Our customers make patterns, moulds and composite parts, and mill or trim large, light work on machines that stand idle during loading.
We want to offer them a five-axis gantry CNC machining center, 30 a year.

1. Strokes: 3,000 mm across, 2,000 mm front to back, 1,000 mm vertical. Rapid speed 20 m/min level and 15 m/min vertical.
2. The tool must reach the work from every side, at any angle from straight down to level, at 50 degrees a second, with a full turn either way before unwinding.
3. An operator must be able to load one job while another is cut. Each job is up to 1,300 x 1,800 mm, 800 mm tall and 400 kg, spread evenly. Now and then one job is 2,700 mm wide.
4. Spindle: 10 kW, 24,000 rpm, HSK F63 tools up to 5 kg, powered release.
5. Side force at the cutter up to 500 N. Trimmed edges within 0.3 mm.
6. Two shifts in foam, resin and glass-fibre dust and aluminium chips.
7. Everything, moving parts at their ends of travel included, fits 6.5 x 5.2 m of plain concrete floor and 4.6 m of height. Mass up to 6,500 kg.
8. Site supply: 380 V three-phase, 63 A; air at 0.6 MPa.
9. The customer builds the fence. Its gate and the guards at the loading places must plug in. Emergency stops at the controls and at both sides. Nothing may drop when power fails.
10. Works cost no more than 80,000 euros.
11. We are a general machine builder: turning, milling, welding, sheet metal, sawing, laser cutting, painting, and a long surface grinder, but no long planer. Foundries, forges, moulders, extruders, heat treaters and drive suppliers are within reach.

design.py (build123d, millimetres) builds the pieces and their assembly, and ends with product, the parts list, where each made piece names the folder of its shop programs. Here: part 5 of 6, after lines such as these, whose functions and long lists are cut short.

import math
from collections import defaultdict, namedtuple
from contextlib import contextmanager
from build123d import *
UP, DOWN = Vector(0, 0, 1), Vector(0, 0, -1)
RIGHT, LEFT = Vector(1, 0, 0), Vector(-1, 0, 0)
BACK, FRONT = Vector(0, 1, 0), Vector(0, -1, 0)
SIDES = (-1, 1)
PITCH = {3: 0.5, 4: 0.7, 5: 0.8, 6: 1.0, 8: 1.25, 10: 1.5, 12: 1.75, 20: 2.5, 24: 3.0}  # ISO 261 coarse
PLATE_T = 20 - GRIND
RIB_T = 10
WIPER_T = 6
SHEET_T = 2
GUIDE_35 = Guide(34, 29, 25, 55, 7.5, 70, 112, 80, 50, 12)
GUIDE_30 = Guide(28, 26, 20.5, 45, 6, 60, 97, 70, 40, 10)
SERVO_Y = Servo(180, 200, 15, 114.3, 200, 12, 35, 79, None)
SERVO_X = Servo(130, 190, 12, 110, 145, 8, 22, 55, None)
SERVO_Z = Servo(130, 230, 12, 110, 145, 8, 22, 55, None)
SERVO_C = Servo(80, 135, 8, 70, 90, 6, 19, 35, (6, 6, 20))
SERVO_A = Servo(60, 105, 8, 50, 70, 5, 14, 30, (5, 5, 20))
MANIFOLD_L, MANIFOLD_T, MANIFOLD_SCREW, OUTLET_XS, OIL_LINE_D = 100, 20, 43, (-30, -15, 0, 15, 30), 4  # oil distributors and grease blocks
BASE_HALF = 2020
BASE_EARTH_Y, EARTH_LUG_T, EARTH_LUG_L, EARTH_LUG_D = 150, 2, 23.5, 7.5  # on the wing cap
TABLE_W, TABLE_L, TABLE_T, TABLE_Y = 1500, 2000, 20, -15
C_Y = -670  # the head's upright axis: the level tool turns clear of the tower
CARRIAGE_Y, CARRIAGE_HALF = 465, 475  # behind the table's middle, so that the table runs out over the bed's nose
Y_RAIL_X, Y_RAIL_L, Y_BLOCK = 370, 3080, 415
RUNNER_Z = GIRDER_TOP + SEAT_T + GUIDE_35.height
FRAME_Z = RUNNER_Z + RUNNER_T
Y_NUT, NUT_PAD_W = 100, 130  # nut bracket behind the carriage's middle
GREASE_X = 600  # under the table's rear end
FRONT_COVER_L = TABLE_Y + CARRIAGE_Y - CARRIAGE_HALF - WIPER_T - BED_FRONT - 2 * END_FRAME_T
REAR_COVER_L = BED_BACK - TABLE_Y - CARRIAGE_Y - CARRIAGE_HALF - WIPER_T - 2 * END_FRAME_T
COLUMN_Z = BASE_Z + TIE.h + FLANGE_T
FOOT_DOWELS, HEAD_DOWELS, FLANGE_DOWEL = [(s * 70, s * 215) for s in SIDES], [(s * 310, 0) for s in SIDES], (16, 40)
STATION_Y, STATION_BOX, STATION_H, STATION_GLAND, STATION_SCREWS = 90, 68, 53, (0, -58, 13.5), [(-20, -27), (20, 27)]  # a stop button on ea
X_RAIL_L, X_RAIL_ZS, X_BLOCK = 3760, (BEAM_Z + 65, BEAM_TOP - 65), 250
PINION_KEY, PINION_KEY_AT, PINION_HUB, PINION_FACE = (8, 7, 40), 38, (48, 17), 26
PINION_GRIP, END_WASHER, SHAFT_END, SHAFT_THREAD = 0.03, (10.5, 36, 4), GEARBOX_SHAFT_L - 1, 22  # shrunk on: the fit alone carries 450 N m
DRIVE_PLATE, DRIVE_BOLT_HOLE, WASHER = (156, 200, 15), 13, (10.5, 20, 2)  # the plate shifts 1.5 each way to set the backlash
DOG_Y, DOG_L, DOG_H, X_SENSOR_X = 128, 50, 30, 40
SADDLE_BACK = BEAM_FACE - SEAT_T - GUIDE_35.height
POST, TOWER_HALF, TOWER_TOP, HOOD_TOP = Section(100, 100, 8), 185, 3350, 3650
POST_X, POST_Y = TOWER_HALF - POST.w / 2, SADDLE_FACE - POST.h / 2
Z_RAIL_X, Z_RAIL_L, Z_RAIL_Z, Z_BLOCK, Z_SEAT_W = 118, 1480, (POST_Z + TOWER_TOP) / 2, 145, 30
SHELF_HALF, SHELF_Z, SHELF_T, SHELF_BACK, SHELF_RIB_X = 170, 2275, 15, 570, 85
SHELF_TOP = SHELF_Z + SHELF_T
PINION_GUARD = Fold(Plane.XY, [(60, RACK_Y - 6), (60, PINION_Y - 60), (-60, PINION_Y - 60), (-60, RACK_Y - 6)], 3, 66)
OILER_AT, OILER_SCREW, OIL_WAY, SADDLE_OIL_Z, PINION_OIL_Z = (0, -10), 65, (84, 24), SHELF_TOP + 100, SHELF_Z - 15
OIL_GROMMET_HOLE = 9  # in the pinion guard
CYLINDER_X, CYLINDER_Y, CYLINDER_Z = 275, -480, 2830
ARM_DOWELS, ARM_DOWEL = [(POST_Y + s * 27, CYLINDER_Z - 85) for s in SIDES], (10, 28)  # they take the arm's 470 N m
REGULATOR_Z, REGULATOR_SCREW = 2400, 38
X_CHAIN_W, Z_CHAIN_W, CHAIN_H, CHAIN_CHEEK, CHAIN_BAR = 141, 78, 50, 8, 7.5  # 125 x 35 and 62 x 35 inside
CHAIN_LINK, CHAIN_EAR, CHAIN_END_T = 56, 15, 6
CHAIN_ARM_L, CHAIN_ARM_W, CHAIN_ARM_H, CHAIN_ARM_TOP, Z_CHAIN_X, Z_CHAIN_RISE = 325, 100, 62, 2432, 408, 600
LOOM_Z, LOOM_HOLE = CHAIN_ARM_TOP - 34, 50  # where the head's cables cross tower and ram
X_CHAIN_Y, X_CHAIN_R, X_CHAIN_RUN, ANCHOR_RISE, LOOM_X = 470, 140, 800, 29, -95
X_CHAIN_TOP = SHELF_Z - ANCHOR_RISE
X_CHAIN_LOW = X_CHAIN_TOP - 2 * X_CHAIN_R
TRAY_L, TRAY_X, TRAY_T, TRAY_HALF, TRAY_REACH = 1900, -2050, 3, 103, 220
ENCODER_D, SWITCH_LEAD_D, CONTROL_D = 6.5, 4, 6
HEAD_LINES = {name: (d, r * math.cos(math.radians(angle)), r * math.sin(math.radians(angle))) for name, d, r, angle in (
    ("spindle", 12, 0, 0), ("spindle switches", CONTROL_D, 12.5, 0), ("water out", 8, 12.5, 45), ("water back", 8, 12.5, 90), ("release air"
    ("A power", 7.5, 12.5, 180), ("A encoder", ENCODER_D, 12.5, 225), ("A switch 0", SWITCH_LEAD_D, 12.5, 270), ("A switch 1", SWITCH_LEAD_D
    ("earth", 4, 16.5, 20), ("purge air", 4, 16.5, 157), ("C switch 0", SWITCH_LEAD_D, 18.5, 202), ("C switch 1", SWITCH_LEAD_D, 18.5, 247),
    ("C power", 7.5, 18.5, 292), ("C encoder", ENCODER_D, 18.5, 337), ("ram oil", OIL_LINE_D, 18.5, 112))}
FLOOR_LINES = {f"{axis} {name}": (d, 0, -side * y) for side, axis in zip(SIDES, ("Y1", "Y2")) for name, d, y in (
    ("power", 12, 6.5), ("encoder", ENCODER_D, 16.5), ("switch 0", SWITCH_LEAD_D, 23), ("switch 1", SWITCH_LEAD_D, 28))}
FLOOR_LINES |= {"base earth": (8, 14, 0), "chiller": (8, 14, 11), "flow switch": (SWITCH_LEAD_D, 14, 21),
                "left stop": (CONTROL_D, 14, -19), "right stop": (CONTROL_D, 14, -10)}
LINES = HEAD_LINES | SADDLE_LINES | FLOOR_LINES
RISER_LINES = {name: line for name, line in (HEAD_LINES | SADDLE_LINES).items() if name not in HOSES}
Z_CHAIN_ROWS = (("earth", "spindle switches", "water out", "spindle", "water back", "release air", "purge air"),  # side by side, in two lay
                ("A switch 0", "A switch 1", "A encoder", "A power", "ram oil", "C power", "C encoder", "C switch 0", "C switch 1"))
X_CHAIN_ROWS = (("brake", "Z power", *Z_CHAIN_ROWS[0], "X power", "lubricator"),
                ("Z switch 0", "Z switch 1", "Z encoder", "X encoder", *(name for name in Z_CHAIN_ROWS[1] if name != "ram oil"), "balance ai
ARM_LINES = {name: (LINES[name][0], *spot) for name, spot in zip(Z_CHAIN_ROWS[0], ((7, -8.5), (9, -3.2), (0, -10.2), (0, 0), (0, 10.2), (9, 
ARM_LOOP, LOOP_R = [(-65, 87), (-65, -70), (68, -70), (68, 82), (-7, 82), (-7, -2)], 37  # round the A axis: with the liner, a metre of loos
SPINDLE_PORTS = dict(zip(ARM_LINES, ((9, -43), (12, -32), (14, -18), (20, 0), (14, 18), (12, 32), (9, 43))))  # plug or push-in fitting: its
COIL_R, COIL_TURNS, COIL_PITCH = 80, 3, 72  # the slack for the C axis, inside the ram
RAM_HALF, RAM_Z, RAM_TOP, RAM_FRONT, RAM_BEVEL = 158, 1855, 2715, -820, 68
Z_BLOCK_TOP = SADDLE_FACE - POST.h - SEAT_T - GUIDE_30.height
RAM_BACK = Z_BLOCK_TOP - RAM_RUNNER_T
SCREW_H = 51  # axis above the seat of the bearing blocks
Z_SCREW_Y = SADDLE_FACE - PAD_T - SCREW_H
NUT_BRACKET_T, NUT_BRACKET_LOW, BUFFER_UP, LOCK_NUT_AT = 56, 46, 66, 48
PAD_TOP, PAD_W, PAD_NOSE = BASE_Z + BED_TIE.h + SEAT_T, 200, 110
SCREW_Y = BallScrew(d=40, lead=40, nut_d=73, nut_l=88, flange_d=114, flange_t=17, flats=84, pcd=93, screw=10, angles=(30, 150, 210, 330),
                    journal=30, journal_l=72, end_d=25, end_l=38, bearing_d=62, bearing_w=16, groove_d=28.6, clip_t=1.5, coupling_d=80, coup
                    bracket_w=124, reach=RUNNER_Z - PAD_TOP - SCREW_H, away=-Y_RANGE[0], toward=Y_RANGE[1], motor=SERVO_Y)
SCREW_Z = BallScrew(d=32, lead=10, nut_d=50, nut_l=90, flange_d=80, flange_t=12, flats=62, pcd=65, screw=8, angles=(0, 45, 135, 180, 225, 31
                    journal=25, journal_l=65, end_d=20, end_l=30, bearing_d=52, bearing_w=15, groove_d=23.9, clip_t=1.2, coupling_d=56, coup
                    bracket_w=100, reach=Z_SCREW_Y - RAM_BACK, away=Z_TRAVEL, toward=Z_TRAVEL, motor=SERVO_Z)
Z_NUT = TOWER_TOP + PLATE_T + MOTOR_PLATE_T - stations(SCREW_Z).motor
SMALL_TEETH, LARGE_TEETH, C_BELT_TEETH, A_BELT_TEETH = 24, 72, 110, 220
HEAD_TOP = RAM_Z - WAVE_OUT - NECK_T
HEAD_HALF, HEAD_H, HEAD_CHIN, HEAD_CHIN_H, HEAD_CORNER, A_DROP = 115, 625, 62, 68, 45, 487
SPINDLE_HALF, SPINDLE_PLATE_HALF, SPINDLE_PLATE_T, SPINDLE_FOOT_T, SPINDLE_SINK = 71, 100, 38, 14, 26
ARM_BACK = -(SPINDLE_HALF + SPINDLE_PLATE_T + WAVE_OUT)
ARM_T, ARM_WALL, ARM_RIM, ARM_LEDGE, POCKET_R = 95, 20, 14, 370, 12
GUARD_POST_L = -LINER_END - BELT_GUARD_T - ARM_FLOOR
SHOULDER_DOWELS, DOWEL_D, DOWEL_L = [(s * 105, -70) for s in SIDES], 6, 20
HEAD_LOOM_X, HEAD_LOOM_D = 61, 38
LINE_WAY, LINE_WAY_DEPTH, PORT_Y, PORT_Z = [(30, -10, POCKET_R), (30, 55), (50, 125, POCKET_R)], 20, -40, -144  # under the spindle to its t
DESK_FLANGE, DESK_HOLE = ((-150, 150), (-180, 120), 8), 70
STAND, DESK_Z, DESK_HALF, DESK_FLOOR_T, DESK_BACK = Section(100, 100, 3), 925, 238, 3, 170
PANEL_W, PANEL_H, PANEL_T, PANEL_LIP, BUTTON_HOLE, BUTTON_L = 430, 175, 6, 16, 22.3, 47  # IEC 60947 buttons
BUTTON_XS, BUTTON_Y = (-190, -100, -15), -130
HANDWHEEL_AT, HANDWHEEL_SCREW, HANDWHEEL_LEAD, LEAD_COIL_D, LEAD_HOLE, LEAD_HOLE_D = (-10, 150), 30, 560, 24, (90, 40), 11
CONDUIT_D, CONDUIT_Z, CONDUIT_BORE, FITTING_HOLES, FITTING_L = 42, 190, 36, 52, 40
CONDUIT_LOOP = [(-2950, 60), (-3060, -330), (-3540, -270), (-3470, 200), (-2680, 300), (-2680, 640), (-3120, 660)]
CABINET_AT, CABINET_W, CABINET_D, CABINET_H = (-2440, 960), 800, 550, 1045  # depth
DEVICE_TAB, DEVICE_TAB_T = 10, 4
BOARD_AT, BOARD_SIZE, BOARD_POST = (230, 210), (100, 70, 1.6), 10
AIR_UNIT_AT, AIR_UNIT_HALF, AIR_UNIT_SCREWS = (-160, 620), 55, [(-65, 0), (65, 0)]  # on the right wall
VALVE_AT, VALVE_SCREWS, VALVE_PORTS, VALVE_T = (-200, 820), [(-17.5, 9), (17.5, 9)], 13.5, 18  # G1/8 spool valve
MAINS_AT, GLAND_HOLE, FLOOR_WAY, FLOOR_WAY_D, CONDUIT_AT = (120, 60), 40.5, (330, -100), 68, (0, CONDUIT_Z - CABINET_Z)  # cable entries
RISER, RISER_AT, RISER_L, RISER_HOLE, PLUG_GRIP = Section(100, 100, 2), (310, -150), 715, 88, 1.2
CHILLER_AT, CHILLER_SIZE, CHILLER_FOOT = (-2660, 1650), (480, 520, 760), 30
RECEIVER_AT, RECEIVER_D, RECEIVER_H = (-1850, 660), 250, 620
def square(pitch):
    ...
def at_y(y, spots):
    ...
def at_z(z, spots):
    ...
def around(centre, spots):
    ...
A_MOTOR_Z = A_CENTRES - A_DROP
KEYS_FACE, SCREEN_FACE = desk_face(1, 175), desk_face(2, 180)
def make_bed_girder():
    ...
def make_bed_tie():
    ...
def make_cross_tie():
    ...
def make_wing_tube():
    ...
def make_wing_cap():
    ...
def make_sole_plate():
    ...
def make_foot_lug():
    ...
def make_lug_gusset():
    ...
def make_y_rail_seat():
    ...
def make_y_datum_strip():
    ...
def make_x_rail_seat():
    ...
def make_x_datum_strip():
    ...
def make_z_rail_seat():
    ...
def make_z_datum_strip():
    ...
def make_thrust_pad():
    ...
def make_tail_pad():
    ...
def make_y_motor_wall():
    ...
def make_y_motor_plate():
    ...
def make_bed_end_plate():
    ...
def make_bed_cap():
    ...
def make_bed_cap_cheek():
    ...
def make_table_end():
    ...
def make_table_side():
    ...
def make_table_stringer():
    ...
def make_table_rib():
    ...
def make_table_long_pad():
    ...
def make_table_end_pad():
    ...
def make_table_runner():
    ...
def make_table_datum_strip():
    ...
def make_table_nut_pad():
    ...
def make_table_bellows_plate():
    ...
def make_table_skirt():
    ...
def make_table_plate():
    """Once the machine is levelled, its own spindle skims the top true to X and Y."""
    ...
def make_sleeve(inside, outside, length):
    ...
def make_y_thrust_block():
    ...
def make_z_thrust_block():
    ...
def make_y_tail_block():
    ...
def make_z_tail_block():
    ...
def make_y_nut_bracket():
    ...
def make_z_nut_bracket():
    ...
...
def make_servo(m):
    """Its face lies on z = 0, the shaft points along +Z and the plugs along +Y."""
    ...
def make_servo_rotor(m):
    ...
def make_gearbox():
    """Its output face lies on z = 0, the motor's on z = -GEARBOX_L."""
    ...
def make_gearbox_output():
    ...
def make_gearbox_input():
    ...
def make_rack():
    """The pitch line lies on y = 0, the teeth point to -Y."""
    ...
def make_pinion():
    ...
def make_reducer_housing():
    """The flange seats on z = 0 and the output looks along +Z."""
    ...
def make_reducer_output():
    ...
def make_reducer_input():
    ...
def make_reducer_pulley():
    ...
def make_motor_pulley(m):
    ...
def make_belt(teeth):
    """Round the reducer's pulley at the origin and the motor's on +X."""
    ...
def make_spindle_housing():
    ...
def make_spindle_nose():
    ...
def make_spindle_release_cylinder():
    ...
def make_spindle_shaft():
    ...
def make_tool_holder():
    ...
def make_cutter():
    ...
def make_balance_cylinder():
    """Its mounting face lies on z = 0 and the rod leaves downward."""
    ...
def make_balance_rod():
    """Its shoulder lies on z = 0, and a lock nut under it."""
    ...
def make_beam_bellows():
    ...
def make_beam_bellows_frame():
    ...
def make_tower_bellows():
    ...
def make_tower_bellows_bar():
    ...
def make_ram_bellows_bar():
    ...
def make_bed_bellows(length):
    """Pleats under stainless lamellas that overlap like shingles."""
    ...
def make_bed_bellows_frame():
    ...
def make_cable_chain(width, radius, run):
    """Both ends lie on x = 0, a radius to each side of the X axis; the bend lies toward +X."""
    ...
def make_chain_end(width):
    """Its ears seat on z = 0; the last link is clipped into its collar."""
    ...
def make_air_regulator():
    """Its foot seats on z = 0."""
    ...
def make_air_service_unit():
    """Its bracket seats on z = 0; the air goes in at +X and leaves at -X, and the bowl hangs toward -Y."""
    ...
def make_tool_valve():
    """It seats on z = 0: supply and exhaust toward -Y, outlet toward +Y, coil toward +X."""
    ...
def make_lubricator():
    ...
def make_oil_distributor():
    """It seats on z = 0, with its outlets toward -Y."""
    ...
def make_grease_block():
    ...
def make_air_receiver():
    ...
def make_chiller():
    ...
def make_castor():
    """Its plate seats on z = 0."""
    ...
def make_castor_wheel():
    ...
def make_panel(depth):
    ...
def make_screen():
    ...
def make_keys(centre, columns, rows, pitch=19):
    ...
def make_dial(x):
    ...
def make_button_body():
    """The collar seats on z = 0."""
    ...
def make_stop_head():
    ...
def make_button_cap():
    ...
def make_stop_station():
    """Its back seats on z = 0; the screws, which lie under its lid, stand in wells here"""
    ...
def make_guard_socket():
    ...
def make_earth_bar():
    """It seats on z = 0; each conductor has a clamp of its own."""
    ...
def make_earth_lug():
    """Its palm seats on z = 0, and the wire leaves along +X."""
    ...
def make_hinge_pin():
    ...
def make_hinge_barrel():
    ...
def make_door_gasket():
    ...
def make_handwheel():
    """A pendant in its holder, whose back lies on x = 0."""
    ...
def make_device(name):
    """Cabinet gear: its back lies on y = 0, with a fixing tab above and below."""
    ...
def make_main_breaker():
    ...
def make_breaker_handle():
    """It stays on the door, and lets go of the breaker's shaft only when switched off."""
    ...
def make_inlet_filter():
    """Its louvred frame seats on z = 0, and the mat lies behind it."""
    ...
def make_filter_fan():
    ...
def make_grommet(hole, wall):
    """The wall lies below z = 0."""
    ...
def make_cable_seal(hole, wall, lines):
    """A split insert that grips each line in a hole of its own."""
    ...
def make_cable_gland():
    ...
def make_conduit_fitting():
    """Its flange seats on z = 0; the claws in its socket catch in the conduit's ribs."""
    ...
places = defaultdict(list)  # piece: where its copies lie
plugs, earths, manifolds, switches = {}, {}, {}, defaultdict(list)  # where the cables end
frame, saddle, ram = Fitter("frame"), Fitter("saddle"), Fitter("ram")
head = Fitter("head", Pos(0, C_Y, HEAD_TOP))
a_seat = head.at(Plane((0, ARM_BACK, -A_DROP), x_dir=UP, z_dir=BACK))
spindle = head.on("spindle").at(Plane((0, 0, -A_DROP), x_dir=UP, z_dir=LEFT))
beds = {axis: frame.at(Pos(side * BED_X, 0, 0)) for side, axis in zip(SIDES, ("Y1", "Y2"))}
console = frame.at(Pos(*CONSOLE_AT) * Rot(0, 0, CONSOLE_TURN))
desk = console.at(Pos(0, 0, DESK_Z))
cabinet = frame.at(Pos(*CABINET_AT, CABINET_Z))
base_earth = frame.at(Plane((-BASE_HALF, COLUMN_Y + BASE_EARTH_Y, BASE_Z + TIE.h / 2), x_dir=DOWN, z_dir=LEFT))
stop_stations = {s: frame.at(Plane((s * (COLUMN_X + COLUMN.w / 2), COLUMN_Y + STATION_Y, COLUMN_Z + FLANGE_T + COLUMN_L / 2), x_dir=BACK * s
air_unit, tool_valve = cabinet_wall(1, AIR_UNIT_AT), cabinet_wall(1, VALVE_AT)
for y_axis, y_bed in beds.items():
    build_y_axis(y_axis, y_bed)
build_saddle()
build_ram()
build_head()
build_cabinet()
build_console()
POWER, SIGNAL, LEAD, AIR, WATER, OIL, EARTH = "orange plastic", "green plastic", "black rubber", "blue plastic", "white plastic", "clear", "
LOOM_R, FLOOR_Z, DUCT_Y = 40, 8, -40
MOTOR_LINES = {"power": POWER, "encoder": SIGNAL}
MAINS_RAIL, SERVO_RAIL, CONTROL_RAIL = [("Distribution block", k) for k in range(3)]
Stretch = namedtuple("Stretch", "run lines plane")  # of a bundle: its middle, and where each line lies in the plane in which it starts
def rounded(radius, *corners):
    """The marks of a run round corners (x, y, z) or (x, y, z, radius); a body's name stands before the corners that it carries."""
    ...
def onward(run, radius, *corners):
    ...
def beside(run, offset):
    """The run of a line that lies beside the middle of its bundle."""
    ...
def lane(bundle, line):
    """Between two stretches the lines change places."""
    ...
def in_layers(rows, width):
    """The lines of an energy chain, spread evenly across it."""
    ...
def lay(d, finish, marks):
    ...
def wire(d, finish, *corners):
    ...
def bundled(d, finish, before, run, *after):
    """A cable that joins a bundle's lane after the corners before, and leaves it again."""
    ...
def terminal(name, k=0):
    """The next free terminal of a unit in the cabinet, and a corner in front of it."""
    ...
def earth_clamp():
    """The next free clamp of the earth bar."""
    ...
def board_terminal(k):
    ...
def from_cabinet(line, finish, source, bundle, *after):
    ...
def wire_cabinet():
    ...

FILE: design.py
def wire_floor():
    down = cabinet.point(*FLOOR_WAY, 25)
    floor, aside = ([Stretch(rounded(50, "frame", down, (down.X, down.Y, FLOOR_Z), (x, down.Y, FLOOR_Z)), LINES, Plane.XY)] for x in (600 - BASE_HALF, down.X + 70))
    lug = base_earth.point(EARTH_LUG_L, 0, EARTH_LUG_D / 2 + 0.25)
    from_cabinet("base earth", EARTH, earth_clamp(), aside, *at_z(FLOOR_Z, [(25 - BASE_HALF, down.Y - 150), (lug.X, lug.Y + 250), (lug.X, lug.Y)]), lug)
    for side, line in zip(SIDES, ("left stop", "right stop")):  # down the column, and round the foot of its wing
        gland, x = stop_stations[side].point(STATION_GLAND), side * (BASE_HALF + 20)
        turn = (x, down.Y + LINES[line][2], FLOOR_Z) if side > 0 else (10 - BASE_HALF, down.Y - 190, FLOOR_Z)
        from_cabinet(line, LEAD, terminal("Safety controller"), floor if side > 0 else aside, turn, *at_z(FLOOR_Z, [(x, gland.Y + 300), (x, gland.Y)]),
                     (x, gland.Y, COLUMN_Z + 60), (gland.X, gland.Y, COLUMN_Z + 140), gland)
    for k, axis in enumerate(beds):
        for (kind, finish), plug in zip(MOTOR_LINES.items(), plugs[axis]):
            y = down.Y + LINES[f"{axis} {kind}"][2]
            from_cabinet(f"{axis} {kind}", finish, terminal("Servo drive", k), floor, (plug.X - 260, y, FLOOR_Z), (plug.X - 70, plug.Y, FLOOR_Z), plug + LEFT * 70, plug)
        for n, end in enumerate(switches[axis]):
            y = down.Y + LINES[f"{axis} switch {n}"][2]
            from_cabinet(f"{axis} switch {n}", LEAD, terminal("IO module"), floor, (end.X - 185 - 40 * n, y, FLOOR_Z), (end.X, end.Y, FLOOR_Z), end)
    for line, source, x in (("chiller", "Chiller breaker", 170), ("flow switch", "IO module", 150)):
        socket = Vector(CHILLER_AT[0] + CHILLER_SIZE[0] / 2, CHILLER_AT[1] + x, 120)
        from_cabinet(line, LEAD, terminal(source), aside, (down.X + x, down.Y + LINES[line][2], FLOOR_Z), (down.X + x, socket.Y, FLOOR_Z), socket + RIGHT * 80, socket)


def wire_bridge():
    """Up the riser, through both chains, round the coil in the ram, round the loop in the arm, and through both reducers."""
    riser = cabinet.point(*RISER_AT, CABINET_H - 60)
    x_loop, z_r, turn = CHAIN_END_T + X_CHAIN_RUN + X_CHAIN_R, (POST_Y - C_Y) / 2, LOOM_R + 2
    z_loop, arm_y, motor_z, a_z = CHAIN_ARM_TOP + CHAIN_END_T + Z_CHAIN_RISE + z_r, C_Y + ARM_BACK - ARM_T - 5, HEAD_TOP + A_MOTOR_Z, HEAD_TOP - A_DROP
    rise = Stretch(rounded(80, "frame", riser, *at_z(X_CHAIN_LOW, [(riser.X, riser.Y), (riser.X, X_CHAIN_Y), (-TRAY_L / 2, X_CHAIN_Y)])), LINES, Plane.XY)
    x_chain = Stretch(rounded(X_CHAIN_R, "frame", (-TRAY_L / 4, X_CHAIN_Y, X_CHAIN_LOW), *((x_loop, X_CHAIN_Y, z) for z in (X_CHAIN_LOW, X_CHAIN_TOP)),
                              "saddle", (LOOM_X, X_CHAIN_Y, X_CHAIN_TOP, 55), (LOOM_X, X_CHAIN_Y, SHELF_TOP + 20)), in_layers(X_CHAIN_ROWS, X_CHAIN_W), Plane.YZ)
    to_saddle = [rise, x_chain]
    to_tower = [rise, x_chain._replace(run=onward(x_chain.run, 48, *((x, X_CHAIN_Y, LOOM_Z) for x in (LOOM_X, LOOM_X + 50))))]
    tower = Stretch(rounded(LOOM_R, "saddle", *at_z(LOOM_Z, [(POST_X - turn, X_CHAIN_Y), (POST_X, X_CHAIN_Y), (POST_X, POST_Y), (TOWER_HALF + 20, POST_Y)])), HEAD_LINES, Plane.YZ)
    z_chain = Stretch(rounded(LOOM_R, "saddle", *((x, POST_Y, LOOM_Z) for x in (Z_CHAIN_X - turn, Z_CHAIN_X)), *((Z_CHAIN_X, y, z_loop, z_r) for y in (POST_Y, C_Y)),
                              "ram", *((x, C_Y, LOOM_Z) for x in (Z_CHAIN_X, Z_CHAIN_X - turn))), in_layers(Z_CHAIN_ROWS, Z_CHAIN_W), Plane.ZY)
    seal = Stretch(rounded(LOOM_R, "ram", *((x, C_Y, LOOM_Z) for x in (RAM_HALF + 20, RAM_HALF - RIB_T - 4))), HEAD_LINES, Plane((0, 0, 0), x_dir=FRONT, z_dir=LEFT))
    to_ram = [*to_tower, tower, z_chain, seal]
    turns = [(-1, 0), *[(-1, 1), (1, 1), (1, -1), (-1, -1)] * COIL_TURNS, (-1, 0), (0, 0)]  # it opens and closes by a turn with C; drawn as fast to the ram
    drops = [0, *range(4 * COIL_TURNS + 1), 4 * COIL_TURNS]
    coil = [(u * COIL_R, C_Y + v * COIL_R, LOOM_Z - k * COIL_PITCH / 4) for (u, v), k in zip(turns, drops)]
    in_head = onward(seal.run, COIL_R, *coil, "head", (0, C_Y, HEAD_TOP - 10))
    in_arm = onward(in_head, LOOM_R, *at_z(motor_z, [(0, C_Y), (HEAD_LOOM_X, C_Y - 52), (HEAD_LOOM_X, arm_y)]), (HEAD_LOOM_X, arm_y, motor_z - 50))
    to_head, to_arm = ([*to_ram[:-1], seal._replace(run=run)] for run in (in_head, in_arm))
    under_foot = C_Y - SPINDLE_HALF - LINES["spindle"][0] / 2 - 0.5
    loop = rounded(LOOP_R, "head", *at_y(arm_y, [(HEAD_LOOM_X, motor_z - 120), (HEAD_LOOM_X, motor_z - 150), *around((0, a_z), ARM_LOOP)]),
                   "spindle", *at_y(under_foot, [(ARM_LOOP[-1][0] + x, a_z) for x in (0, LOOP_R + 2)]))
    to_spindle = [*to_arm, Stretch(loop, ARM_LINES, Plane.XY)]

    def port(line):
        """Along the spindle's foot, and round its tail into the connection block."""
        end = spindle.point(SPINDLE_PORTS[line][1], PORT_Y, PORT_Z)
        return Vector(end.X, under_foot - ARM_LINES[line][1], end.Z), end

    def hose(line, finish, start, bundle, *after):
        """Hoses rise outside the cabinet, tied to the riser."""
        run = lane(bundle, line)[2:]
        x, y, z = run[0].at.X, riser.Y + RISER.h / 2 + 10, run[0].at.Z
        bundled(LINES[line][0], finish, [*start, (x, y, Vector(start[-1]).Z), (x, y, z)], run, *after)

    for line, y, z in (("water out", 0, 560), ("water back", 20, 620)):
        out = [(x, CHILLER_AT[1], z) for x in (CHILLER_AT[0] + CHILLER_SIZE[0] / 2, riser.X + 110)]
        hose(line, WATER, [*out, (riser.X + 110, CABINET_AT[1] + y, z), (riser.X + 110, CABINET_AT[1] + y, riser.Z + 90)], to_spindle, *port(line))
    inlet, tank, over = air_unit.point(AIR_UNIT_HALF, 0, 30), Vector(*RECEIVER_AT, RECEIVER_H), CABINET_H + 60
    wire(12, AIR, "frame", (inlet.X, CHILLER_AT[1] + 210, FLOOR_Z), (inlet.X, inlet.Y + 75, FLOOR_Z), inlet + BACK * 75, inlet)
    wire(10, AIR, "frame", *(air_unit.point(-x, -10, 40) for x in (AIR_UNIT_HALF, 152)), (tank.X, tank.Y - 12, inlet.Z - 10), tank + FRONT * 12)
    wire(6, AIR, "frame", *(air_unit.point(x, y, 16) for x, y in ((-AIR_UNIT_HALF, 10), (-85, 10), (-85, 110))), *(tool_valve.point(-8, y, VALVE_T / 2) for y in (-45, -VALVE_PORTS)))
    for line, start in (("release air", [tool_valve.point(0, y, VALVE_T / 2) for y in (VALVE_PORTS, over - VALVE_AT[1])]),
                        ("purge air", [air_unit.point(x, y, 40) for x, y in ((-AIR_UNIT_HALF, 10), (-95, 10), (-95, over - AIR_UNIT_AT[1]))])):
        hose(line, AIR, [*start, start[-1] + BACK * 190], to_spindle, *port(line))
    regulator = Vector(-TOWER_HALF - 18, POST_Y + 22, REGULATOR_Z)
    hose("balance air", AIR, [(tank.X, tank.Y + y, z) for y, z in ((12, RECEIVER_H), (12, RECEIVER_H + 100), (210, riser.Z - 40), (210, riser.Z + 140))],
         to_saddle, regulator + (0, 620, -16), regulator + (0, 0, -16))
    for side, x, y in ((-1, -8, 60), (1, 6, 110)):
        fitting, out = Vector(side * CYLINDER_X, CYLINDER_Y + 55.5, CYLINDER_Z + 20), regulator + (x, 0, 14)
        wire(10, AIR, "saddle", out, out + BACK * y, (out.X, out.Y + y, fitting.Z - 200 * (side < 0)), (fitting.X, out.Y + y, fitting.Z), fitting)

    def serve(axis, drive, bundle, to_plug, to_switch):
        """The power and the encoder cable of an axis, and the leads of its two switches."""
        for k, ((kind, finish), plug) in enumerate(zip(MOTOR_LINES.items(), plugs[axis])):
            from_cabinet(f"{axis} {kind}", finish, terminal(*drive), bundle[0], *to_plug(k, plug), plug)
        for k, end in enumerate(switches[axis]):
            from_cabinet(f"{axis} switch {k}", LEAD, terminal("IO module"), bundle[-1], *to_switch(k, end), end)

    def up_the_tower(x, end):
        return (x, SADDLE_BACK + 30, 2700), (x, SADDLE_BACK + 30, end.Z - 220), end + (0, 60, -90), end + BACK * 60

    def down_the_saddle(end):
        return *((-SHELF_HALF - 12, SADDLE_BACK + 8, z) for z in (SHELF_TOP + 30, end.Z)), (-40, SADDLE_BACK + 8, end.Z), end + (-40, 18, 0), end + BACK * 18

    corner, alley = Vector(RAM_HALF - 40, C_Y + 200, LOOM_Z), [Vector(12 - SHELF_RIB_X, y, SHELF_TOP + 45) for y in (330, DOG_Y + 40)]
    for line, finish, source in (("spindle", POWER, terminal("Spindle inverter")), ("earth", EARTH, earth_clamp()), ("spindle switches", LEAD, terminal("IO module"))):
        from_cabinet(line, finish, source, to_spindle, *port(line))
    serve("A", ("Head servo drive", 1), (to_head, to_arm), lambda k, p: [(p.X - 32 + 10 * k, y, p.Z) for y in (C_Y - 5, p.Y)],
          lambda k, p: [(HEAD_LOOM_X + 12 * k, arm_y + 17, motor_z - 130), (p.X, arm_y + 17, p.Z)])
    serve("C", ("Head servo drive", 0), (to_ram,), lambda k, p: [corner, (corner.X, p.Y, p.Z)], lambda k, p: [corner, corner + DOWN * 280, (p.X, p.Y, LOOM_Z - 280)])
    serve("X", ("Servo drive", 2), (to_saddle,), lambda k, p: [(x, X_CHAIN_Y + 30 - 60 * k, p.Z) for x in (LOOM_X, 0)], lambda k, p: [*alley, (p.X, p.Y, alley[0].Z)])
    serve("Z", ("Servo drive", 3), (to_saddle,), lambda k, p: up_the_tower(25 * k - 145, p), lambda k, p: down_the_saddle(p) if k else up_the_tower(-110, p))
    brake, oiler = plugs["Z"][0] + DOWN * 8, Vector(*OILER_AT, SHELF_TOP + 55)
    from_cabinet("brake", LEAD, board_terminal(3), to_saddle, *up_the_tower(-132, brake), brake)
    from_cabinet("lubricator", LEAD, terminal("IO module"), to_saddle, *(p + UP * 10 for p in alley), oiler + (-30, 95, 0), oiler + (-30, 52, 0))
    oil, inlet = lane(to_ram[2:], "ram oil"), manifolds["ram"].point(0, MANIFOLD_T / 2, 0)
    bundled(OIL_LINE_D, OIL, ["saddle", oiler + (30, 52, 0), oiler + (30, 95, 0), *((-p.X, p.Y, oiler.Z) for p in alley[::-1]), oil[0].at + (-80, -70, 0), oil[0].at + LEFT * 80],
            oil, corner + UP * 40, inlet + (0, -50, 45), inlet + UP * 45, inlet)


def pipe_lubricant():
    """A line of its own to each carriage, to each ball nut and to the pinion."""
    def pipe(body, k, *corners):
        wire(OIL_LINE_D, OIL, body, manifolds[body].point(OUTLET_XS[k], -MANIFOLD_T, 0), *corners)

    def outlets(body):
        """Those for the carriages: its number, its place, its side, and whether it is an outer (1) or an inner one (-1)."""
        for k in (0, 1, 3, 4):
            at = manifolds[body].point(OUTLET_XS[k], 0, 0)
            yield k, at, math.copysign(1, at.X - manifolds[body].point().X), -1 if k % 2 else 1

    y, top = manifolds["saddle"].point().Y, SADDLE_OIL_Z + 32
    wire(OIL_LINE_D, OIL, "saddle", (0, OILER_AT[1] - 52, top), (0, y, top), (0, y, SADDLE_OIL_Z + MANIFOLD_T / 2))
    pipe("saddle", 2, (0, y, PINION_OIL_Z), (0, PINION_GUARD.line[1][1] + 24, PINION_OIL_Z))
    for k, at, side, outer in outlets("saddle"):
        z = X_RAIL_ZS[outer > 0]
        way = [(at.X, z)] if outer > 0 else [(at.X, X_RAIL_ZS[1] - 10), (side * 120, X_RAIL_ZS[1] - 50), (side * 120, z)]
        pipe("saddle", k, *at_y(y, [*way, (side * (X_BLOCK - GUIDE_35.block_l / 2), z)]))

    y, behind, flange = manifolds["ram"].point().Y, RAM_BACK + 15, Z_NUT - (NUT_BRACKET_T + SCREW_Z.flange_t) / 2
    pipe("ram", 2, *at_z(Z_RAIL_Z, [(0, y), (0, behind)]), *at_z(flange, [(65, behind), (65, Z_SCREW_Y), (SCREW_Z.flange_d / 2, Z_SCREW_Y)]))
    for k, at, side, outer in outlets("ram"):
        end = Vector(side * Z_RAIL_X, Z_BLOCK_TOP + 10, Z_RAIL_Z + outer * (Z_BLOCK - GUIDE_30.block_l / 2))
        pipe("ram", k, *at_z(Z_RAIL_Z + 4 * outer, [(at.X, y), (at.X, end.Y), (end.X, end.Y)]), end)

    for axis, bed in beds.items():  # up into the frame, over skirt and runner, and on under the ribs
        body, carriage = f"table {axis[1]}", bed.at(Pos(0, TABLE_Y + CARRIAGE_Y, 0))
        inside, over, under, nut = Y_RAIL_X - 70, FRAME_Z + 30, FRAME_Z - 12, Y_NUT - (NUT_BRACKET_T + SCREW_Y.flange_t) / 2
        ways = {2: [(100, Y_BLOCK, under), (100, nut, under), *((x, nut, PAD_TOP + SCREW_H) for x in (100, SCREW_Y.flange_d / 2))]}
        for k, at, side, outer in outlets(body):
            x, y, end = side * (inside - 20) - 20, Y_BLOCK + OUTLET_XS[k] / 2, outer * (Y_BLOCK - GUIDE_35.block_l / 2)
            turn = [(side * Y_RAIL_X, end - outer * 40), (side * Y_RAIL_X, end)]
            ways[k] = [(x + 4 * outer, y, under), *at_z(RUNNER_Z - 12, [(x + 4 * outer, y), (x + 4 * outer, turn[0][1]), *turn])]
        for k, way in ways.items():
            x, y = GREASE_X - OUTLET_XS[k], Y_BLOCK + OUTLET_XS[k] / 2
            pipe(body, k, *(carriage.point(p) for p in [(x, y, FRAME_Z - MANIFOLD_T / 2), (x, y, over), (inside, y, over), (inside, y, under), *way]))


def wire_console():
    r, inlet = CONDUIT_D / 2, cabinet.point(-CABINET_W / 2, *CONDUIT_AT)
    conduit = rounded(220, "frame", console.point(0, STAND.h / 2 + 2 * DEVICE_TAB_T, CONDUIT_Z), console.point(0, 330, CONDUIT_Z), *at_z(r, CONDUIT_LOOP),
                      inlet + LEFT * 280, inlet + LEFT * 2 * DEVICE_TAB_T)
    lay(CONDUIT_D, LEAD, conduit)
    screen, keys = desk.at(SCREEN_FACE), desk.at(KEYS_FACE)

    def behind(face, x, y, depth):
        return [face.point(x, y, -depth), face.point(x, y, -depth - 30)]

    for (x, z), finish, start, end in zip(square(CONTROL_D + 1), (LEAD, LEAD, LEAD, EARTH),
                                          (behind(screen, BUTTON_XS[0], BUTTON_Y, BUTTON_L), behind(screen, -20, -50, 70), behind(screen, 20, -50, 70), earths["console"]),
                                          (terminal("Safety controller"), terminal(*CONTROL_RAIL), terminal("IO module"), earth_clamp())):
        run = beside(conduit, console.way(Vector(x, 0, z)))
        bundled(CONTROL_D, finish, [*start, desk.point(x, z, 120), console.point(x, z, CONDUIT_Z + z)], run, run[-1].at + RIGHT * 110, *end[::-1])
    wire(CONTROL_D, LEAD, "frame", *behind(keys, 100, 40, 45), desk.point(100, 120, 200), *behind(screen, 100, -50, 70)[::-1])
    for x in BUTTON_XS[1:]:
        wire(SWITCH_LEAD_D, LEAD, "frame", *behind(screen, x, BUTTON_Y, BUTTON_L), *behind(keys, x, 40, 45)[::-1])
    outside, (y, z) = DESK_HALF + SHEET_T + 18, HANDWHEEL_AT
    slack = [(outside, y, z - 75), (outside, y, -20), (outside + 45, y, -170), (outside - 15, y, -300), (outside - 10, y, -HANDWHEEL_LEAD), (outside - 10, y + 45, -HANDWHEEL_LEAD),
             (outside - 15, y + 45, -300), (outside - 45, y + 70, -110), (outside + 15, LEAD_HOLE[0], -20), (outside + 15, *LEAD_HOLE), (160, *LEAD_HOLE)]
    lay(CONTROL_D, LEAD, rounded(150, "frame", *((*desk.point(p), 150 if p[2] < 0 else 24) for p in slack), *behind(screen, 160, -50, 70)[::-1]))
    wire(LEAD_COIL_D, LEAD, "frame", desk.point(slack[3]), desk.point(slack[4]))  # the coiled length of that lead, as a sleeve


wire_cabinet()
wire_floor()
wire_bridge()
wire_console()
pipe_lubricant()


def copies(name, piece):
    return [place * piece for place in places[name]]


if __name__ == "__main__":
    assembly = Compound(children=[
        *copies("Bed girder", make_bed_girder()),  # Bed girder
        *copies("Bed tie", make_bed_tie()),  # Bed tie
        *copies("Tail pad", make_tail_pad()),  # Tail pad
        *copies("Thrust pad", make_thrust_pad()),  # Thrust pad
        *copies("Y motor wall", make_y_motor_wall()),  # Y motor wall
        *copies("Y motor plate", make_y_motor_plate()),  # Y motor plate
        *copies("Y rail seat", make_y_rail_seat()),  # Y rail seat
        *copies("Y datum strip", make_y_datum_strip()),  # Y datum strip
        *copies("Bed end plate", make_bed_end_plate()),  # Bed end plate
        *copies("Foot lug", make_foot_lug()),  # Foot lug
        *copies("Lug gusset", make_lug_gusset()),  # Lug gusset
        *copies("Cross tie", make_cross_tie()),  # Cross tie
        *copies("Wing tube", make_wing_tube()),  # Wing tube
        *copies("Wing cap", make_wing_cap()),  # Wing cap
        *copies("Column seat", make_column_seat()),  # Column seat
        *copies("Sole plate", make_sole_plate()),  # Sole plate
        *copies("Levelling foot", make_levelling_foot()),  # Levelling foot
        *copies("Foot nut", make_nut(24, 36, 21.5)),  # Foot nut
        *copies("Earth lug", make_earth_lug()),  # Earth lug
        *copies("Y rail", make_rail(GUIDE_35, Y_RAIL_L)),  # Y rail
        *copies("Cap screw M8x35", make_cap_screw(8, 35)),  # Cap screw M8x35
        *copies("Y guide block", make_guide_block(GUIDE_35)),  # Y guide block
        *copies("Proximity switch", make_proximity_switch()),  # Proximity switch
        *copies("Switch nut", make_nut(12, 18, 6)),  # Switch nut
        *copies("Y ball screw", make_ball_screw(SCREW_Y)),  # Y ball screw
        *copies("Y ball nut", make_ball_nut(SCREW_Y)),  # Y ball nut
        *copies("Y nut bracket", make_y_nut_bracket()),  # Y nut bracket
        *copies("Cap screw M10x35", make_cap_screw(10, 35)),  # Cap screw M10x35
        *copies("Y thrust block", make_y_thrust_block()),  # Y thrust block
        *copies("Y thrust bearing inner", make_inner_ring(SCREW_Y)),  # Y thrust bearing inner
        *copies("Y thrust bearing outer", make_outer_ring(SCREW_Y)),  # Y thrust bearing outer
        *copies("Y bearing cap", make_y_bearing_cap()),  # Y bearing cap
        *copies("Cap screw M6x20", make_cap_screw(6, 20)),  # Cap screw M6x20
        *copies("Y bearing spacer", make_y_bearing_spacer()),  # Y bearing spacer
        *copies("Y lock nut", make_lock_nut(SCREW_Y)),  # Y lock nut
        *copies("Y coupling", make_coupling(SCREW_Y)),  # Y coupling
        *copies("Y tail bearing inner", make_inner_ring(SCREW_Y)),  # Y tail bearing inner
        *copies("Y tail bearing outer", make_outer_ring(SCREW_Y)),  # Y tail bearing outer
        *copies("Y circlip", make_circlip(SCREW_Y)),  # Y circlip
        *copies("Y tail block", make_y_tail_block()),  # Y tail block
        *copies("Buffer", make_buffer()),  # Buffer
        *copies("Cap screw M10x50", make_cap_screw(10, 50)),  # Cap screw M10x50
        *copies("Cap screw M10x40", make_cap_screw(10, 40)),  # Cap screw M10x40
        *copies("Y servo", make_servo(SERVO_Y)),  # Y servo
        *copies("Y servo rotor", make_servo_rotor(SERVO_Y)),  # Y servo rotor
        *copies("Cap screw M12x30", make_cap_screw(12, 30)),  # Cap screw M12x30
        *copies("Table side", make_table_side()),  # Table side
        *copies("Table end", make_table_end()),  # Table end
        *copies("Table stringer", make_table_stringer()),  # Table stringer
        *copies("Table rib", make_table_rib()),  # Table rib
        *copies("Table runner", make_table_runner()),  # Table runner
        *copies("Table datum strip", make_table_datum_strip()),  # Table datum strip
        *copies("Table long pad", make_table_long_pad()),  # Table long pad
        *copies("Table end pad", make_table_end_pad()),  # Table end pad
        *copies("Grease block", make_grease_block()),  # Grease block
        *copies("Cap screw M8x70", make_cap_screw(8, 70)),  # Cap screw M8x70
        *copies("Cap screw M10x80", make_cap_screw(10, 80)),  # Cap screw M10x80
        *copies("Table nut pad", make_table_nut_pad()),  # Table nut pad
        *copies("Table bellows plate", make_table_bellows_plate()),  # Table bellows plate
        *copies("Y nut shim", make_y_nut_shim()),  # Y nut shim
        *copies("Front bed bellows", make_bed_bellows(FRONT_COVER_L)),  # Front bed bellows
        *copies("Bed bellows frame", make_bed_bellows_frame()),  # Bed bellows frame
        *copies("Cap screw M5x16", make_cap_screw(5, 16)),  # Cap screw M5x16
        *copies("Cap screw M5x12", make_cap_screw(5, 12)),  # Cap screw M5x12
        *copies("Bed cap", make_bed_cap()),  # Bed cap
        *copies("Bed cap cheek", make_bed_cap_cheek()),  # Bed cap cheek
        *copies("Button screw M6x12", make_button_screw(6, 12)),  # Button screw M6x12
        *copies("Rear bed bellows", make_bed_bellows(REAR_COVER_L)),  # Rear bed bellows
        *copies("Table plate", make_table_plate()),  # Table plate
        *copies("Table skirt", make_table_skirt()),  # Table skirt
        *copies("Sunk screw M6x25", make_sunk_screw(6, 25)),  # Sunk screw M6x25
        *copies("Column foot", make_column_foot()),  # Column foot
        *copies("Column", make_column()),  # Column
        *copies("Column head", make_column_head()),  # Column head
        *copies("Foot gusset", make_foot_gusset()),  # Foot gusset
        *copies("Head gusset", make_head_gusset()),  # Head gusset
        *copies("Stop station", make_stop_station()),  # Stop station
        *copies("Stop station head", make_stop_head()),  # Stop station head
        *copies("Flange dowel", make_dowel(*FLANGE_DOWEL)),  # Flange dowel
        *copies("Beam web", make_beam_web()),  # Beam web
        *copies("Beam chord", make_beam_chord()),  # Beam chord
        *copies("Beam diaphragm", make_beam_diaphragm()),  # Beam diaphragm
        *copies("Beam end plate", make_beam_end_plate()),  # Beam end plate
        *copies("X rail seat", make_x_rail_seat()),  # X rail seat
        *copies("X datum strip", make_x_datum_strip()),  # X datum strip
        *copies("Rack seat", make_rack_seat()),  # Rack seat
        *copies("Rack datum strip", make_rack_datum_strip()),  # Rack datum strip
        *copies("Beam pad", make_beam_pad()),  # Beam pad
        *copies("Buffer post", make_buffer_post()),  # Buffer post
        *copies("Switch dog", make_switch_dog()),  # Switch dog
        *copies("Tray bracket", make_tray_bracket()),  # Tray bracket
        *copies("Chain tray", make_chain_tray()),  # Chain tray
        *copies("Chain anchor", make_chain_anchor()),  # Chain anchor
        *copies("Cap screw M20x45", make_cap_screw(20, 45)),  # Cap screw M20x45
        *copies("X rail", make_rail(GUIDE_35, X_RAIL_L)),  # X rail
        *copies("X guide block", make_guide_block(GUIDE_35)),  # X guide block
        *copies("Rack", make_rack()),  # Rack
        *copies("Cap screw M6x30", make_cap_screw(6, 30)),  # Cap screw M6x30
        *copies("Saddle plate", make_saddle_plate()),  # Saddle plate
        *copies("Left tower post", make_left_tower_post()),  # Left tower post
        *copies("Right tower post", make_right_tower_post()),  # Right tower post
        *copies("Tower sill", make_tower_sill()),  # Tower sill
        *copies("Tower cap", make_tower_cap()),  # Tower cap
        *copies("Z screw pad", make_z_screw_pad()),  # Z screw pad
        *copies("Cylinder arm pad", make_cylinder_arm_pad()),  # Cylinder arm pad
        *copies("Z motor plate", make_z_motor_plate()),  # Z motor plate
        *copies("Z rail seat", make_z_rail_seat()),  # Z rail seat
        *copies("Z datum strip", make_z_datum_strip()),  # Z datum strip
        *copies("Saddle shelf", make_saddle_shelf()),  # Saddle shelf
        *copies("Shelf rib", make_shelf_rib()),  # Shelf rib
        *copies("Saddle cheek", make_saddle_cheek()),  # Saddle cheek
        *copies("Saddle stop lug", make_saddle_stop_lug()),  # Saddle stop lug
        *copies("Pinion guard", make_pinion_guard()),  # Pinion guard
        *copies("Mesh lug", make_mesh_lug()),  # Mesh lug
        *copies("Mesh nut", make_nut(6, 10, 5.2)),  # Mesh nut
        *copies("Cap screw M8x30", make_cap_screw(8, 30)),  # Cap screw M8x30
        *copies("Gearbox", make_gearbox()),  # Gearbox
        *copies("Gearbox output", make_gearbox_output()),  # Gearbox output
        *copies("Gearbox input", make_gearbox_input()),  # Gearbox input
        *copies("Gearbox plate", make_gearbox_plate()),  # Gearbox plate
        *copies("Pinion key", make_key(PINION_KEY)),  # Pinion key
        *copies("Pinion", make_pinion()),  # Pinion
        *copies("End washer", make_washer(*END_WASHER)),  # End washer
        *copies("Cap screw M10x20", make_cap_screw(10, 20)),  # Cap screw M10x20
        *copies("Washer", make_washer(*WASHER)),  # Washer
        *copies("Cap screw M10x30", make_cap_screw(10, 30)),  # Cap screw M10x30
        *copies("X servo", make_servo(SERVO_X)),  # X servo
        *copies("X servo rotor", make_servo_rotor(SERVO_X)),  # X servo rotor
        *copies("Cap screw M8x25", make_cap_screw(8, 25)),  # Cap screw M8x25
        *copies("Beam bellows", make_beam_bellows()),  # Beam bellows
        *copies("Beam bellows frame", make_beam_bellows_frame()),  # Beam bellows frame
        *copies("Z rail", make_rail(GUIDE_30, Z_RAIL_L)),  # Z rail
        *copies("Z guide block", make_guide_block(GUIDE_30)),  # Z guide block
        *copies("Z ball screw", make_ball_screw(SCREW_Z)),  # Z ball screw
        *copies("Z ball nut", make_ball_nut(SCREW_Z)),  # Z ball nut
        *copies("Z nut bracket", make_z_nut_bracket()),  # Z nut bracket
        *copies("Z thrust block", make_z_thrust_block()),  # Z thrust block
        *copies("Z thrust bearing inner", make_inner_ring(SCREW_Z)),  # Z thrust bearing inner
        *copies("Z thrust bearing outer", make_outer_ring(SCREW_Z)),  # Z thrust bearing outer
        *copies("Z bearing cap", make_z_bearing_cap()),  # Z bearing cap
        *copies("Z bearing spacer", make_z_bearing_spacer()),  # Z bearing spacer
        *copies("Z lock nut", make_lock_nut(SCREW_Z)),  # Z lock nut
        *copies("Z coupling", make_coupling(SCREW_Z)),  # Z coupling
        *copies("Z tail bearing inner", make_inner_ring(SCREW_Z)),  # Z tail bearing inner
        *copies("Z tail bearing outer", make_outer_ring(SCREW_Z)),  # Z tail bearing outer
        *copies("Z circlip", make_circlip(SCREW_Z)),  # Z circlip
        *copies("Z tail block", make_z_tail_block()),  # Z tail block
        *copies("Z servo", make_servo(SERVO_Z)),  # Z servo
        *copies("Z servo rotor", make_servo_rotor(SERVO_Z)),  # Z servo rotor
        *copies("Ram back", make_ram_back()),  # Ram back
        *copies("Ram runner", make_ram_runner()),  # Ram runner
        *copies("Ram datum strip", make_ram_datum_strip()),  # Ram datum strip
        *copies("Coil ledge", make_coil_ledge()),  # Coil ledge
        *copies("Ram floor", make_ram_floor()),  # Ram floor
        *copies("Left ram side", make_left_ram_side()),  # Left ram side
        *copies("Right ram side", make_right_ram_side()),  # Right ram side
        *copies("Cap screw M8x55", make_cap_screw(8, 55)),  # Cap screw M8x55
        *copies("Z nut shim", make_z_nut_shim()),  # Z nut shim
        *copies("C motor post", make_c_motor_post()),  # C motor post
        *copies("Reducer housing", make_reducer_housing()),  # Reducer housing
        *copies("Reducer output", make_reducer_output()),  # Reducer output
        *copies("Reducer input", make_reducer_input()),  # Reducer input
        *copies("Reducer pulley", make_reducer_pulley()),  # Reducer pulley
        *copies("Cap screw M4x12", make_cap_screw(4, 12)),  # Cap screw M4x12
        *copies("C motor plate", make_c_motor_plate()),  # C motor plate
        *copies("C servo", make_servo(SERVO_C)),  # C servo
        *copies("C servo rotor", make_servo_rotor(SERVO_C)),  # C servo rotor

        *copies("Cap screw M6x16", make_cap_screw(6, 16)),  # Cap screw M6x16
        *copies("C motor key", make_key(SERVO_C.key)),  # C motor key
        *copies("C motor pulley", make_motor_pulley(SERVO_C)),  # C motor pulley
        *copies("Set screw M4x6", make_set_screw(4, 6)),  # Set screw M4x6
        *copies("Cap screw M6x80", make_cap_screw(6, 80)),  # Cap screw M6x80
        *copies("C belt", make_belt(C_BELT_TEETH)),  # C belt
        *copies("Motor hood", make_motor_hood()),  # Motor hood
        *copies("Motor hood cheek", make_motor_hood_cheek()),  # Motor hood cheek
        *copies("Tower bellows", make_tower_bellows()),  # Tower bellows
        *copies("Tower bellows bar", make_tower_bellows_bar()),  # Tower bellows bar
        *copies("Ram bellows bar", make_ram_bellows_bar()),  # Ram bellows bar
        *copies("Sunk screw M5x30", make_sunk_screw(5, 30)),  # Sunk screw M5x30
        *copies("Button screw M5x10", make_button_screw(5, 10)),  # Button screw M5x10
        *copies("Left tower guard", make_left_tower_guard()),  # Left tower guard
        *copies("Saddle cover", make_saddle_cover()),  # Saddle cover
        *copies("Right saddle cover", make_right_saddle_cover()),  # Right saddle cover
        *copies("Saddle cover lid", make_saddle_cover_lid()),  # Saddle cover lid
        *copies("Button screw M5x8", make_button_screw(5, 8)),  # Button screw M5x8
        *copies("Right tower guard", make_right_tower_guard()),  # Right tower guard
        *copies("Air regulator", make_air_regulator()),  # Air regulator
        *copies("Lubricator", make_lubricator()),  # Lubricator
        *copies("Oil distributor", make_oil_distributor()),  # Oil distributor
        *copies("Cylinder arm cheek", make_cylinder_arm_cheek()),  # Cylinder arm cheek
        *copies("Cylinder arm", make_cylinder_arm()),  # Cylinder arm
        *copies("Cylinder arm gusset", make_cylinder_arm_gusset()),  # Cylinder arm gusset
        *copies("Arm dowel", make_dowel(*ARM_DOWEL)),  # Arm dowel
        *copies("Rod bracket foot", make_rod_bracket_foot()),  # Rod bracket foot
        *copies("Rod bracket", make_rod_bracket()),  # Rod bracket
        *copies("Rod bracket gusset", make_rod_bracket_gusset()),  # Rod bracket gusset
        *copies("Balance cylinder", make_balance_cylinder()),  # Balance cylinder
        *copies("Balance rod", make_balance_rod()),  # Balance rod
        *copies("Rod nut", make_nyloc_nut(16)),  # Rod nut
        *copies("Rod lock nut", make_nut(16, 24, 14.8)),  # Rod lock nut
        *copies("Neck ring", make_neck_ring()),  # Neck ring
        *copies("Diamond pin", make_diamond_pin()),  # Diamond pin
        *copies("Cable liner", make_cable_liner()),  # Cable liner
        *copies("Head shoulder", make_head_shoulder()),  # Head shoulder
        *copies("Cap screw M8x20", make_cap_screw(8, 20)),  # Cap screw M8x20
        *copies("Dowel", make_dowel(DOWEL_D, DOWEL_L)),  # Dowel
        *copies("Cap screw M6x45", make_cap_screw(6, 45)),  # Cap screw M6x45
        *copies("Head arm", make_head_arm()),  # Head arm
        *copies("Cap screw M8x50", make_cap_screw(8, 50)),  # Cap screw M8x50
        *copies("A motor plate", make_a_motor_plate()),  # A motor plate
        *copies("A servo", make_servo(SERVO_A)),  # A servo
        *copies("A servo rotor", make_servo_rotor(SERVO_A)),  # A servo rotor
        *copies("A motor key", make_key(SERVO_A.key)),  # A motor key
        *copies("A motor pulley", make_motor_pulley(SERVO_A)),  # A motor pulley
        *copies("A belt", make_belt(A_BELT_TEETH)),  # A belt
        *copies("Guard post", make_sleeve(5.3, 10, GUARD_POST_L)),  # Guard post
        *copies("A belt guard", make_a_belt_guard()),  # A belt guard
        *copies("Cap screw M5x55", make_cap_screw(5, 55)),  # Cap screw M5x55
        *copies("A cable liner", make_a_cable_liner()),  # A cable liner
        *copies("Spindle plate", make_spindle_plate()),  # Spindle plate
        *copies("Cap screw M6x25", make_cap_screw(6, 25)),  # Cap screw M6x25
        *copies("Spindle housing", make_spindle_housing()),  # Spindle housing
        *copies("Spindle nose", make_spindle_nose()),  # Spindle nose
        *copies("Spindle release cylinder", make_spindle_release_cylinder()),  # Spindle release cylinder
        *copies("Spindle shaft", make_spindle_shaft()),  # Spindle shaft
        *copies("Tool holder", make_tool_holder()),  # Tool holder
        *copies("Cutter", make_cutter()),  # Cutter
        *copies("Shoulder lid", make_shoulder_lid()),  # Shoulder lid
        *copies("Head cover", make_head_cover()),  # Head cover
        *copies("Cap screw M5x30", make_cap_screw(5, 30)),  # Cap screw M5x30
        *copies("Cap screw M5x20", make_cap_screw(5, 20)),  # Cap screw M5x20
        *copies("Chain arm foot", make_chain_arm_foot()),  # Chain arm foot
        *copies("Tower chain arm", make_tower_chain_arm()),  # Tower chain arm
        *copies("Ram chain arm", make_ram_chain_arm()),  # Ram chain arm
        *copies("Loom grommet", make_grommet(LOOM_HOLE, WIPER_T + POST.wall)),  # Loom grommet
        *copies("Ram cable seal", make_cable_seal(LOOM_HOLE, WIPER_T + RIB_T, HEAD_LINES)),  # Ram cable seal
        *copies("Long loom grommet", make_grommet(LOOM_HOLE, PLATE_T + POST.wall)),  # Long loom grommet
        *copies("Z cable chain", make_cable_chain(Z_CHAIN_W, (POST_Y - C_Y) / 2, Z_CHAIN_RISE)),  # Z cable chain
        *copies("Z chain end", make_chain_end(Z_CHAIN_W)),  # Z chain end
        *copies("Nyloc nut M5", make_nyloc_nut(5)),  # Nyloc nut M5
        *copies("X cable chain", make_cable_chain(X_CHAIN_W, X_CHAIN_R, X_CHAIN_RUN)),  # X cable chain
        *copies("X chain end", make_chain_end(X_CHAIN_W)),  # X chain end
        *copies("Coil tray", make_coil_tray()),  # Coil tray
        *copies("Coil tube", make_coil_tube()),  # Coil tube
        *copies("Tray grommet", make_grommet(LOOM_HOLE, SHEET_T)),  # Tray grommet
        *copies("Ram cover", make_ram_cover()),  # Ram cover
        *copies("Ram roof", make_ram_roof()),  # Ram roof
        *copies("Cabinet floor", make_cabinet_floor()),  # Cabinet floor
        *copies("Cabinet plinth", make_cabinet_plinth()),  # Cabinet plinth
        *copies("Cabinet shell", make_cabinet_shell()),  # Cabinet shell
        *copies("Clinch nut M4", make_clinch_nut(4)),  # Clinch nut M4
        *copies("Clinch nut M3", make_clinch_nut(3)),  # Clinch nut M3
        *copies("Mounting plate", make_mounting_plate()),  # Mounting plate
        *copies("Cabinet roof", make_cabinet_roof()),  # Cabinet roof
        *copies("Cabinet rail", make_cabinet_rail()),  # Cabinet rail
        *copies("Cable riser", make_cable_riser()),  # Cable riser
        *copies("Riser cap", make_riser_cap()),  # Riser cap
        *copies("Riser seal", make_cable_seal(RISER_HOLE, SHEET_T, RISER_LINES)),  # Riser seal
        *copies("Servo drive", make_device("Servo drive")),  # Servo drive
        *copies("Head servo drive", make_device("Head servo drive")),  # Head servo drive
        *copies("Spindle inverter", make_device("Spindle inverter")),  # Spindle inverter
        *copies("Mains filter", make_device("Mains filter")),  # Mains filter
        *copies("Main contactor", make_device("Main contactor")),  # Main contactor
        *copies("Main breaker", make_main_breaker()),  # Main breaker
        *copies("Spindle breaker", make_device("Spindle breaker")),  # Spindle breaker
        *copies("Servo breaker", make_device("Servo breaker")),  # Servo breaker
        *copies("Control breaker", make_device("Control breaker")),  # Control breaker
        *copies("Chiller breaker", make_device("Chiller breaker")),  # Chiller breaker
        *copies("Braking resistor", make_device("Braking resistor")),  # Braking resistor
        *copies("Power supply", make_device("Power supply")),  # Power supply
        *copies("Safety controller", make_device("Safety controller")),  # Safety controller
        *copies("Distribution block", make_device("Distribution block")),  # Distribution block
        *copies("IO module", make_device("IO module")),  # IO module
        *copies("Board spacer", make_sleeve(3.2, 6, BOARD_POST)),  # Board spacer
        *copies("Brake board", make_brake_board()),  # Brake board
        *copies("Cap screw M3x16", make_cap_screw(3, 16)),  # Cap screw M3x16
        *copies("Filter fan", make_filter_fan()),  # Filter fan
        *copies("Button screw M4x10", make_button_screw(4, 10)),  # Button screw M4x10
        *copies("Inlet filter", make_inlet_filter()),  # Inlet filter
        *copies("Air service unit", make_air_service_unit()),  # Air service unit
        *copies("Tool valve", make_tool_valve()),  # Tool valve
        *copies("Cap screw M3x25", make_cap_screw(3, 25)),  # Cap screw M3x25
        *copies("Cable gland", make_cable_gland()),  # Cable gland
        *copies("Gland nut", make_nut(40, 46, 5)),  # Gland nut
        *copies("Lead grommet", make_grommet(LEAD_HOLE_D, SHEET_T)),  # Lead grommet
        *copies("Oil grommet", make_grommet(OIL_GROMMET_HOLE, PINION_GUARD.t)),  # Oil grommet
        *copies("Floor cable seal", make_cable_seal(FLOOR_WAY_D, SHEET_T, FLOOR_LINES)),  # Floor cable seal
        *copies("Guard socket", make_guard_socket()),  # Guard socket
        *copies("Earth bar", make_earth_bar()),  # Earth bar
        *copies("Earth screw", make_cap_screw(8, 16)),  # Earth screw
        *copies("Cabinet front", make_cabinet_front()),  # Cabinet front
        *copies("Door upright", make_door_upright()),  # Door upright
        *copies("Door rail", make_door_rail()),  # Door rail
        *copies("Door stop", make_door_stop()),  # Door stop
        *copies("Hinge pin", make_hinge_pin()),  # Hinge pin
        *copies("Hinge barrel", make_hinge_barrel()),  # Hinge barrel
        *copies("Door gasket", make_door_gasket()),  # Door gasket
        *copies("Pilot lamp", make_button_body()),  # Pilot lamp
        *copies("Breaker handle", make_breaker_handle()),  # Breaker handle
        *copies("Chiller", make_chiller()),  # Chiller
        *copies("Chiller foot", make_sleeve(12, 45, CHILLER_FOOT)),  # Chiller foot
        *copies("Air receiver", make_air_receiver()),  # Air receiver
        *copies("Console base", make_console_base()),  # Console base
        *copies("Console post", make_console_post()),  # Console post
        *copies("Console flange", make_console_flange()),  # Console flange
        *copies("Console floor", make_console_floor()),  # Console floor
        *copies("Console desk", make_console_desk()),  # Console desk
        *copies("Console cheek", make_console_cheek()),  # Console cheek
        *copies("Desk grommet", make_grommet(DESK_HOLE, DESK_FLOOR_T + DESK_FLANGE[2])),  # Desk grommet
        *copies("Castor", make_castor()),  # Castor
        *copies("Castor wheel", make_castor_wheel()),  # Castor wheel
        *copies("Nyloc nut M6", make_nyloc_nut(6)),  # Nyloc nut M6
        *copies("CNC unit", make_panel(70)),  # CNC unit
        *copies("CNC screen", make_screen()),  # CNC screen
        *copies("CNC keys", make_keys((130, 0), 6, 7)),  # CNC keys
        *copies("Operator panel", make_panel(45)),  # Operator panel
        *copies("Operator keys", make_keys((70, 0), 12, 6)),  # Operator keys
        *copies("Feed dial", make_dial(-165)),  # Feed dial
        *copies("Spindle dial", make_dial(-100)),  # Spindle dial
        *copies("Stop button", make_button_body()),  # Stop button
        *copies("Stop button head", make_stop_head()),  # Stop button head
        *copies("Button nut", make_nut(22, 27, 5)),  # Button nut
        *copies("Push button", make_button_body()),  # Push button
        *copies("Push button cap", make_button_cap()),  # Push button cap
        *copies("Handwheel", make_handwheel()),  # Handwheel
        *copies("Conduit fitting", make_conduit_fitting()),  # Conduit fitting
        *copies("Console back", make_console_back()),  # Console back
    ])

    STEEL, SHEET, ALUMINIUM = "mild steel S235", "steel DC01", "aluminium 6061-T6"
    WHITE, BLUE, GREY, BLACK = "#e4e3da paint", "#3c55b4 paint", "#55575c paint", "#1d1d20 paint"
    MADE = [
        (STEEL, WHITE, "Bed girder, Bed tie, Cross tie, Wing tube, Wing cap, Sole plate, Foot lug, Lug gusset, Tail pad, Thrust pad, Y motor wall, Y rail seat, "
                       "Table side, Table end, Table stringer, Table rib, Table runner, Table datum strip, Table nut pad, Table long pad, Table end pad, "
                       "Table bellows plate, Coil ledge, Coil tube, Door upright, Door rail, Door stop, Column seat, Column foot, Column, Column head, "
                       "Foot gusset, Head gusset, Beam web, Beam chord, Beam diaphragm, Beam pad, X rail seat, Rack seat, Buffer post, Switch dog, Tray bracket, "
                       "X datum strip, Y datum strip, Rack datum strip, "
                       "Chain tray, Chain anchor, Ram floor, Left ram side, Right ram side, Console base, Console post, Console flange, Cable riser, Cabinet roof, Mounting plate"),
        (STEEL, BLUE, "Bed end plate, Saddle plate, Left tower post, Right tower post, Tower sill, Tower cap, Z rail seat, Saddle shelf, Shelf rib, Saddle cheek, "
                      "Z screw pad, Cylinder arm pad, Saddle stop lug, Pinion guard, Mesh lug, Ram back, Ram runner, Ram datum strip, Z datum strip, "
                      "Chain arm foot, Tower chain arm, Ram chain arm"),
        (STEEL, GREY, "Rod bracket foot, Rod bracket, Rod bracket gusset"),
        (STEEL, BLACK, "Beam end plate, Cylinder arm cheek, Cylinder arm, Cylinder arm gusset, Cabinet plinth"),
        (STEEL, "blackened steel", "Y thrust block, Z thrust block, Y tail block, Z tail block, Y nut bracket, Z nut bracket, Y bearing cap, Z bearing cap, "
                                   "Y bearing spacer, Z bearing spacer, Y nut shim, Z nut shim, Gearbox plate, Y motor plate, Z motor plate, C motor plate, A motor plate, C motor post, Neck ring"),
        (SHEET, BLUE, "Bed cap, Bed cap cheek, Left tower guard, Right tower guard, Motor hood, Motor hood cheek, Saddle cover, Right saddle cover, Saddle cover lid, Ram roof, Shoulder lid"),
        (SHEET, WHITE, "Ram cover, Console floor, Console desk, Console cheek, Console back, Cabinet floor, Cabinet shell, Cabinet front, Riser cap, "
                       "Cabinet rail, Table skirt, Coil tray, A belt guard"),
        (ALUMINIUM, BLUE, "Head shoulder, Head arm, Head cover"),
        (ALUMINIUM, "aluminium", "Table plate, Spindle plate"),
        ("acetal (POM)", "black plastic", "Cable liner, A cable liner"),
        ("FR4", "green", "Brake board"),
    ]
    pieces = {name: {"folder": name.lower().replace(" ", "_"), "material": material, "finish": finish} for material, finish, names in MADE for name in names.split(", ")}
    # Cap screws are class 12.9; every screw of a drive, a guide or the head goes in with medium thread locker.
    STANDARDS = {"Cap screw": "ISO4762", "Button screw": "ISO7380", "Sunk screw": "ISO10642", "Set screw": "ISO4026", "Nyloc nut": "ISO10511", "Clinch nut": "CLINCH"}
    for name in places:
        kind, _, size = name.rpartition(" ")
        if kind in STANDARDS:
            pieces[name] = {"bought": f"{STANDARDS[kind]} {size}", "finish": "blackened steel" if kind == "Cap screw" else "zinc steel"}
    pieces |= {"Foot nut": {"bought": "ISO4032 M24"}, "Mesh nut": {"bought": "ISO4032 M6"}, "Rod nut": {"bought": "ISO10511 M16x1.5"},
               "Washer": {"bought": "ISO7089 M10"}, "Arm dowel": {"bought": "ISO2338 {}x{}".format(*ARM_DOWEL)},
               "Rod lock nut": {"bought": "ISO4032 M16x1.5", "finish": "blackened steel"},
               "Flange dowel": {"bought": "ISO2338 {}x{}".format(*FLANGE_DOWEL)},
               "Earth screw": {"bought": "ISO4762 M8x16", "finish": "zinc steel"}, "Switch nut": {"bought": "ISO4035 M12x1"}, "Dowel": {"bought": f"ISO2338 {DOWEL_D}x{DOWEL_L}"}}

    def threads(points, way, d, length, male=False, pitch=None):
        return [{"male": male, "d": d, "pitch": pitch or PITCH[d], "from": list(p), "to": list(Vector(p) + way * length)} for p in points]

    def buy(unit, *parts):
        """Each part of a bought unit: name, material, finish, grams, and its threads if it has any."""
        for name, material, finish, grams, *tapped in parts:
            pieces[name] = {"bought": unit, "material": material, "finish": finish, "grams": grams} | ({"threads": tapped[0]} if tapped else {})
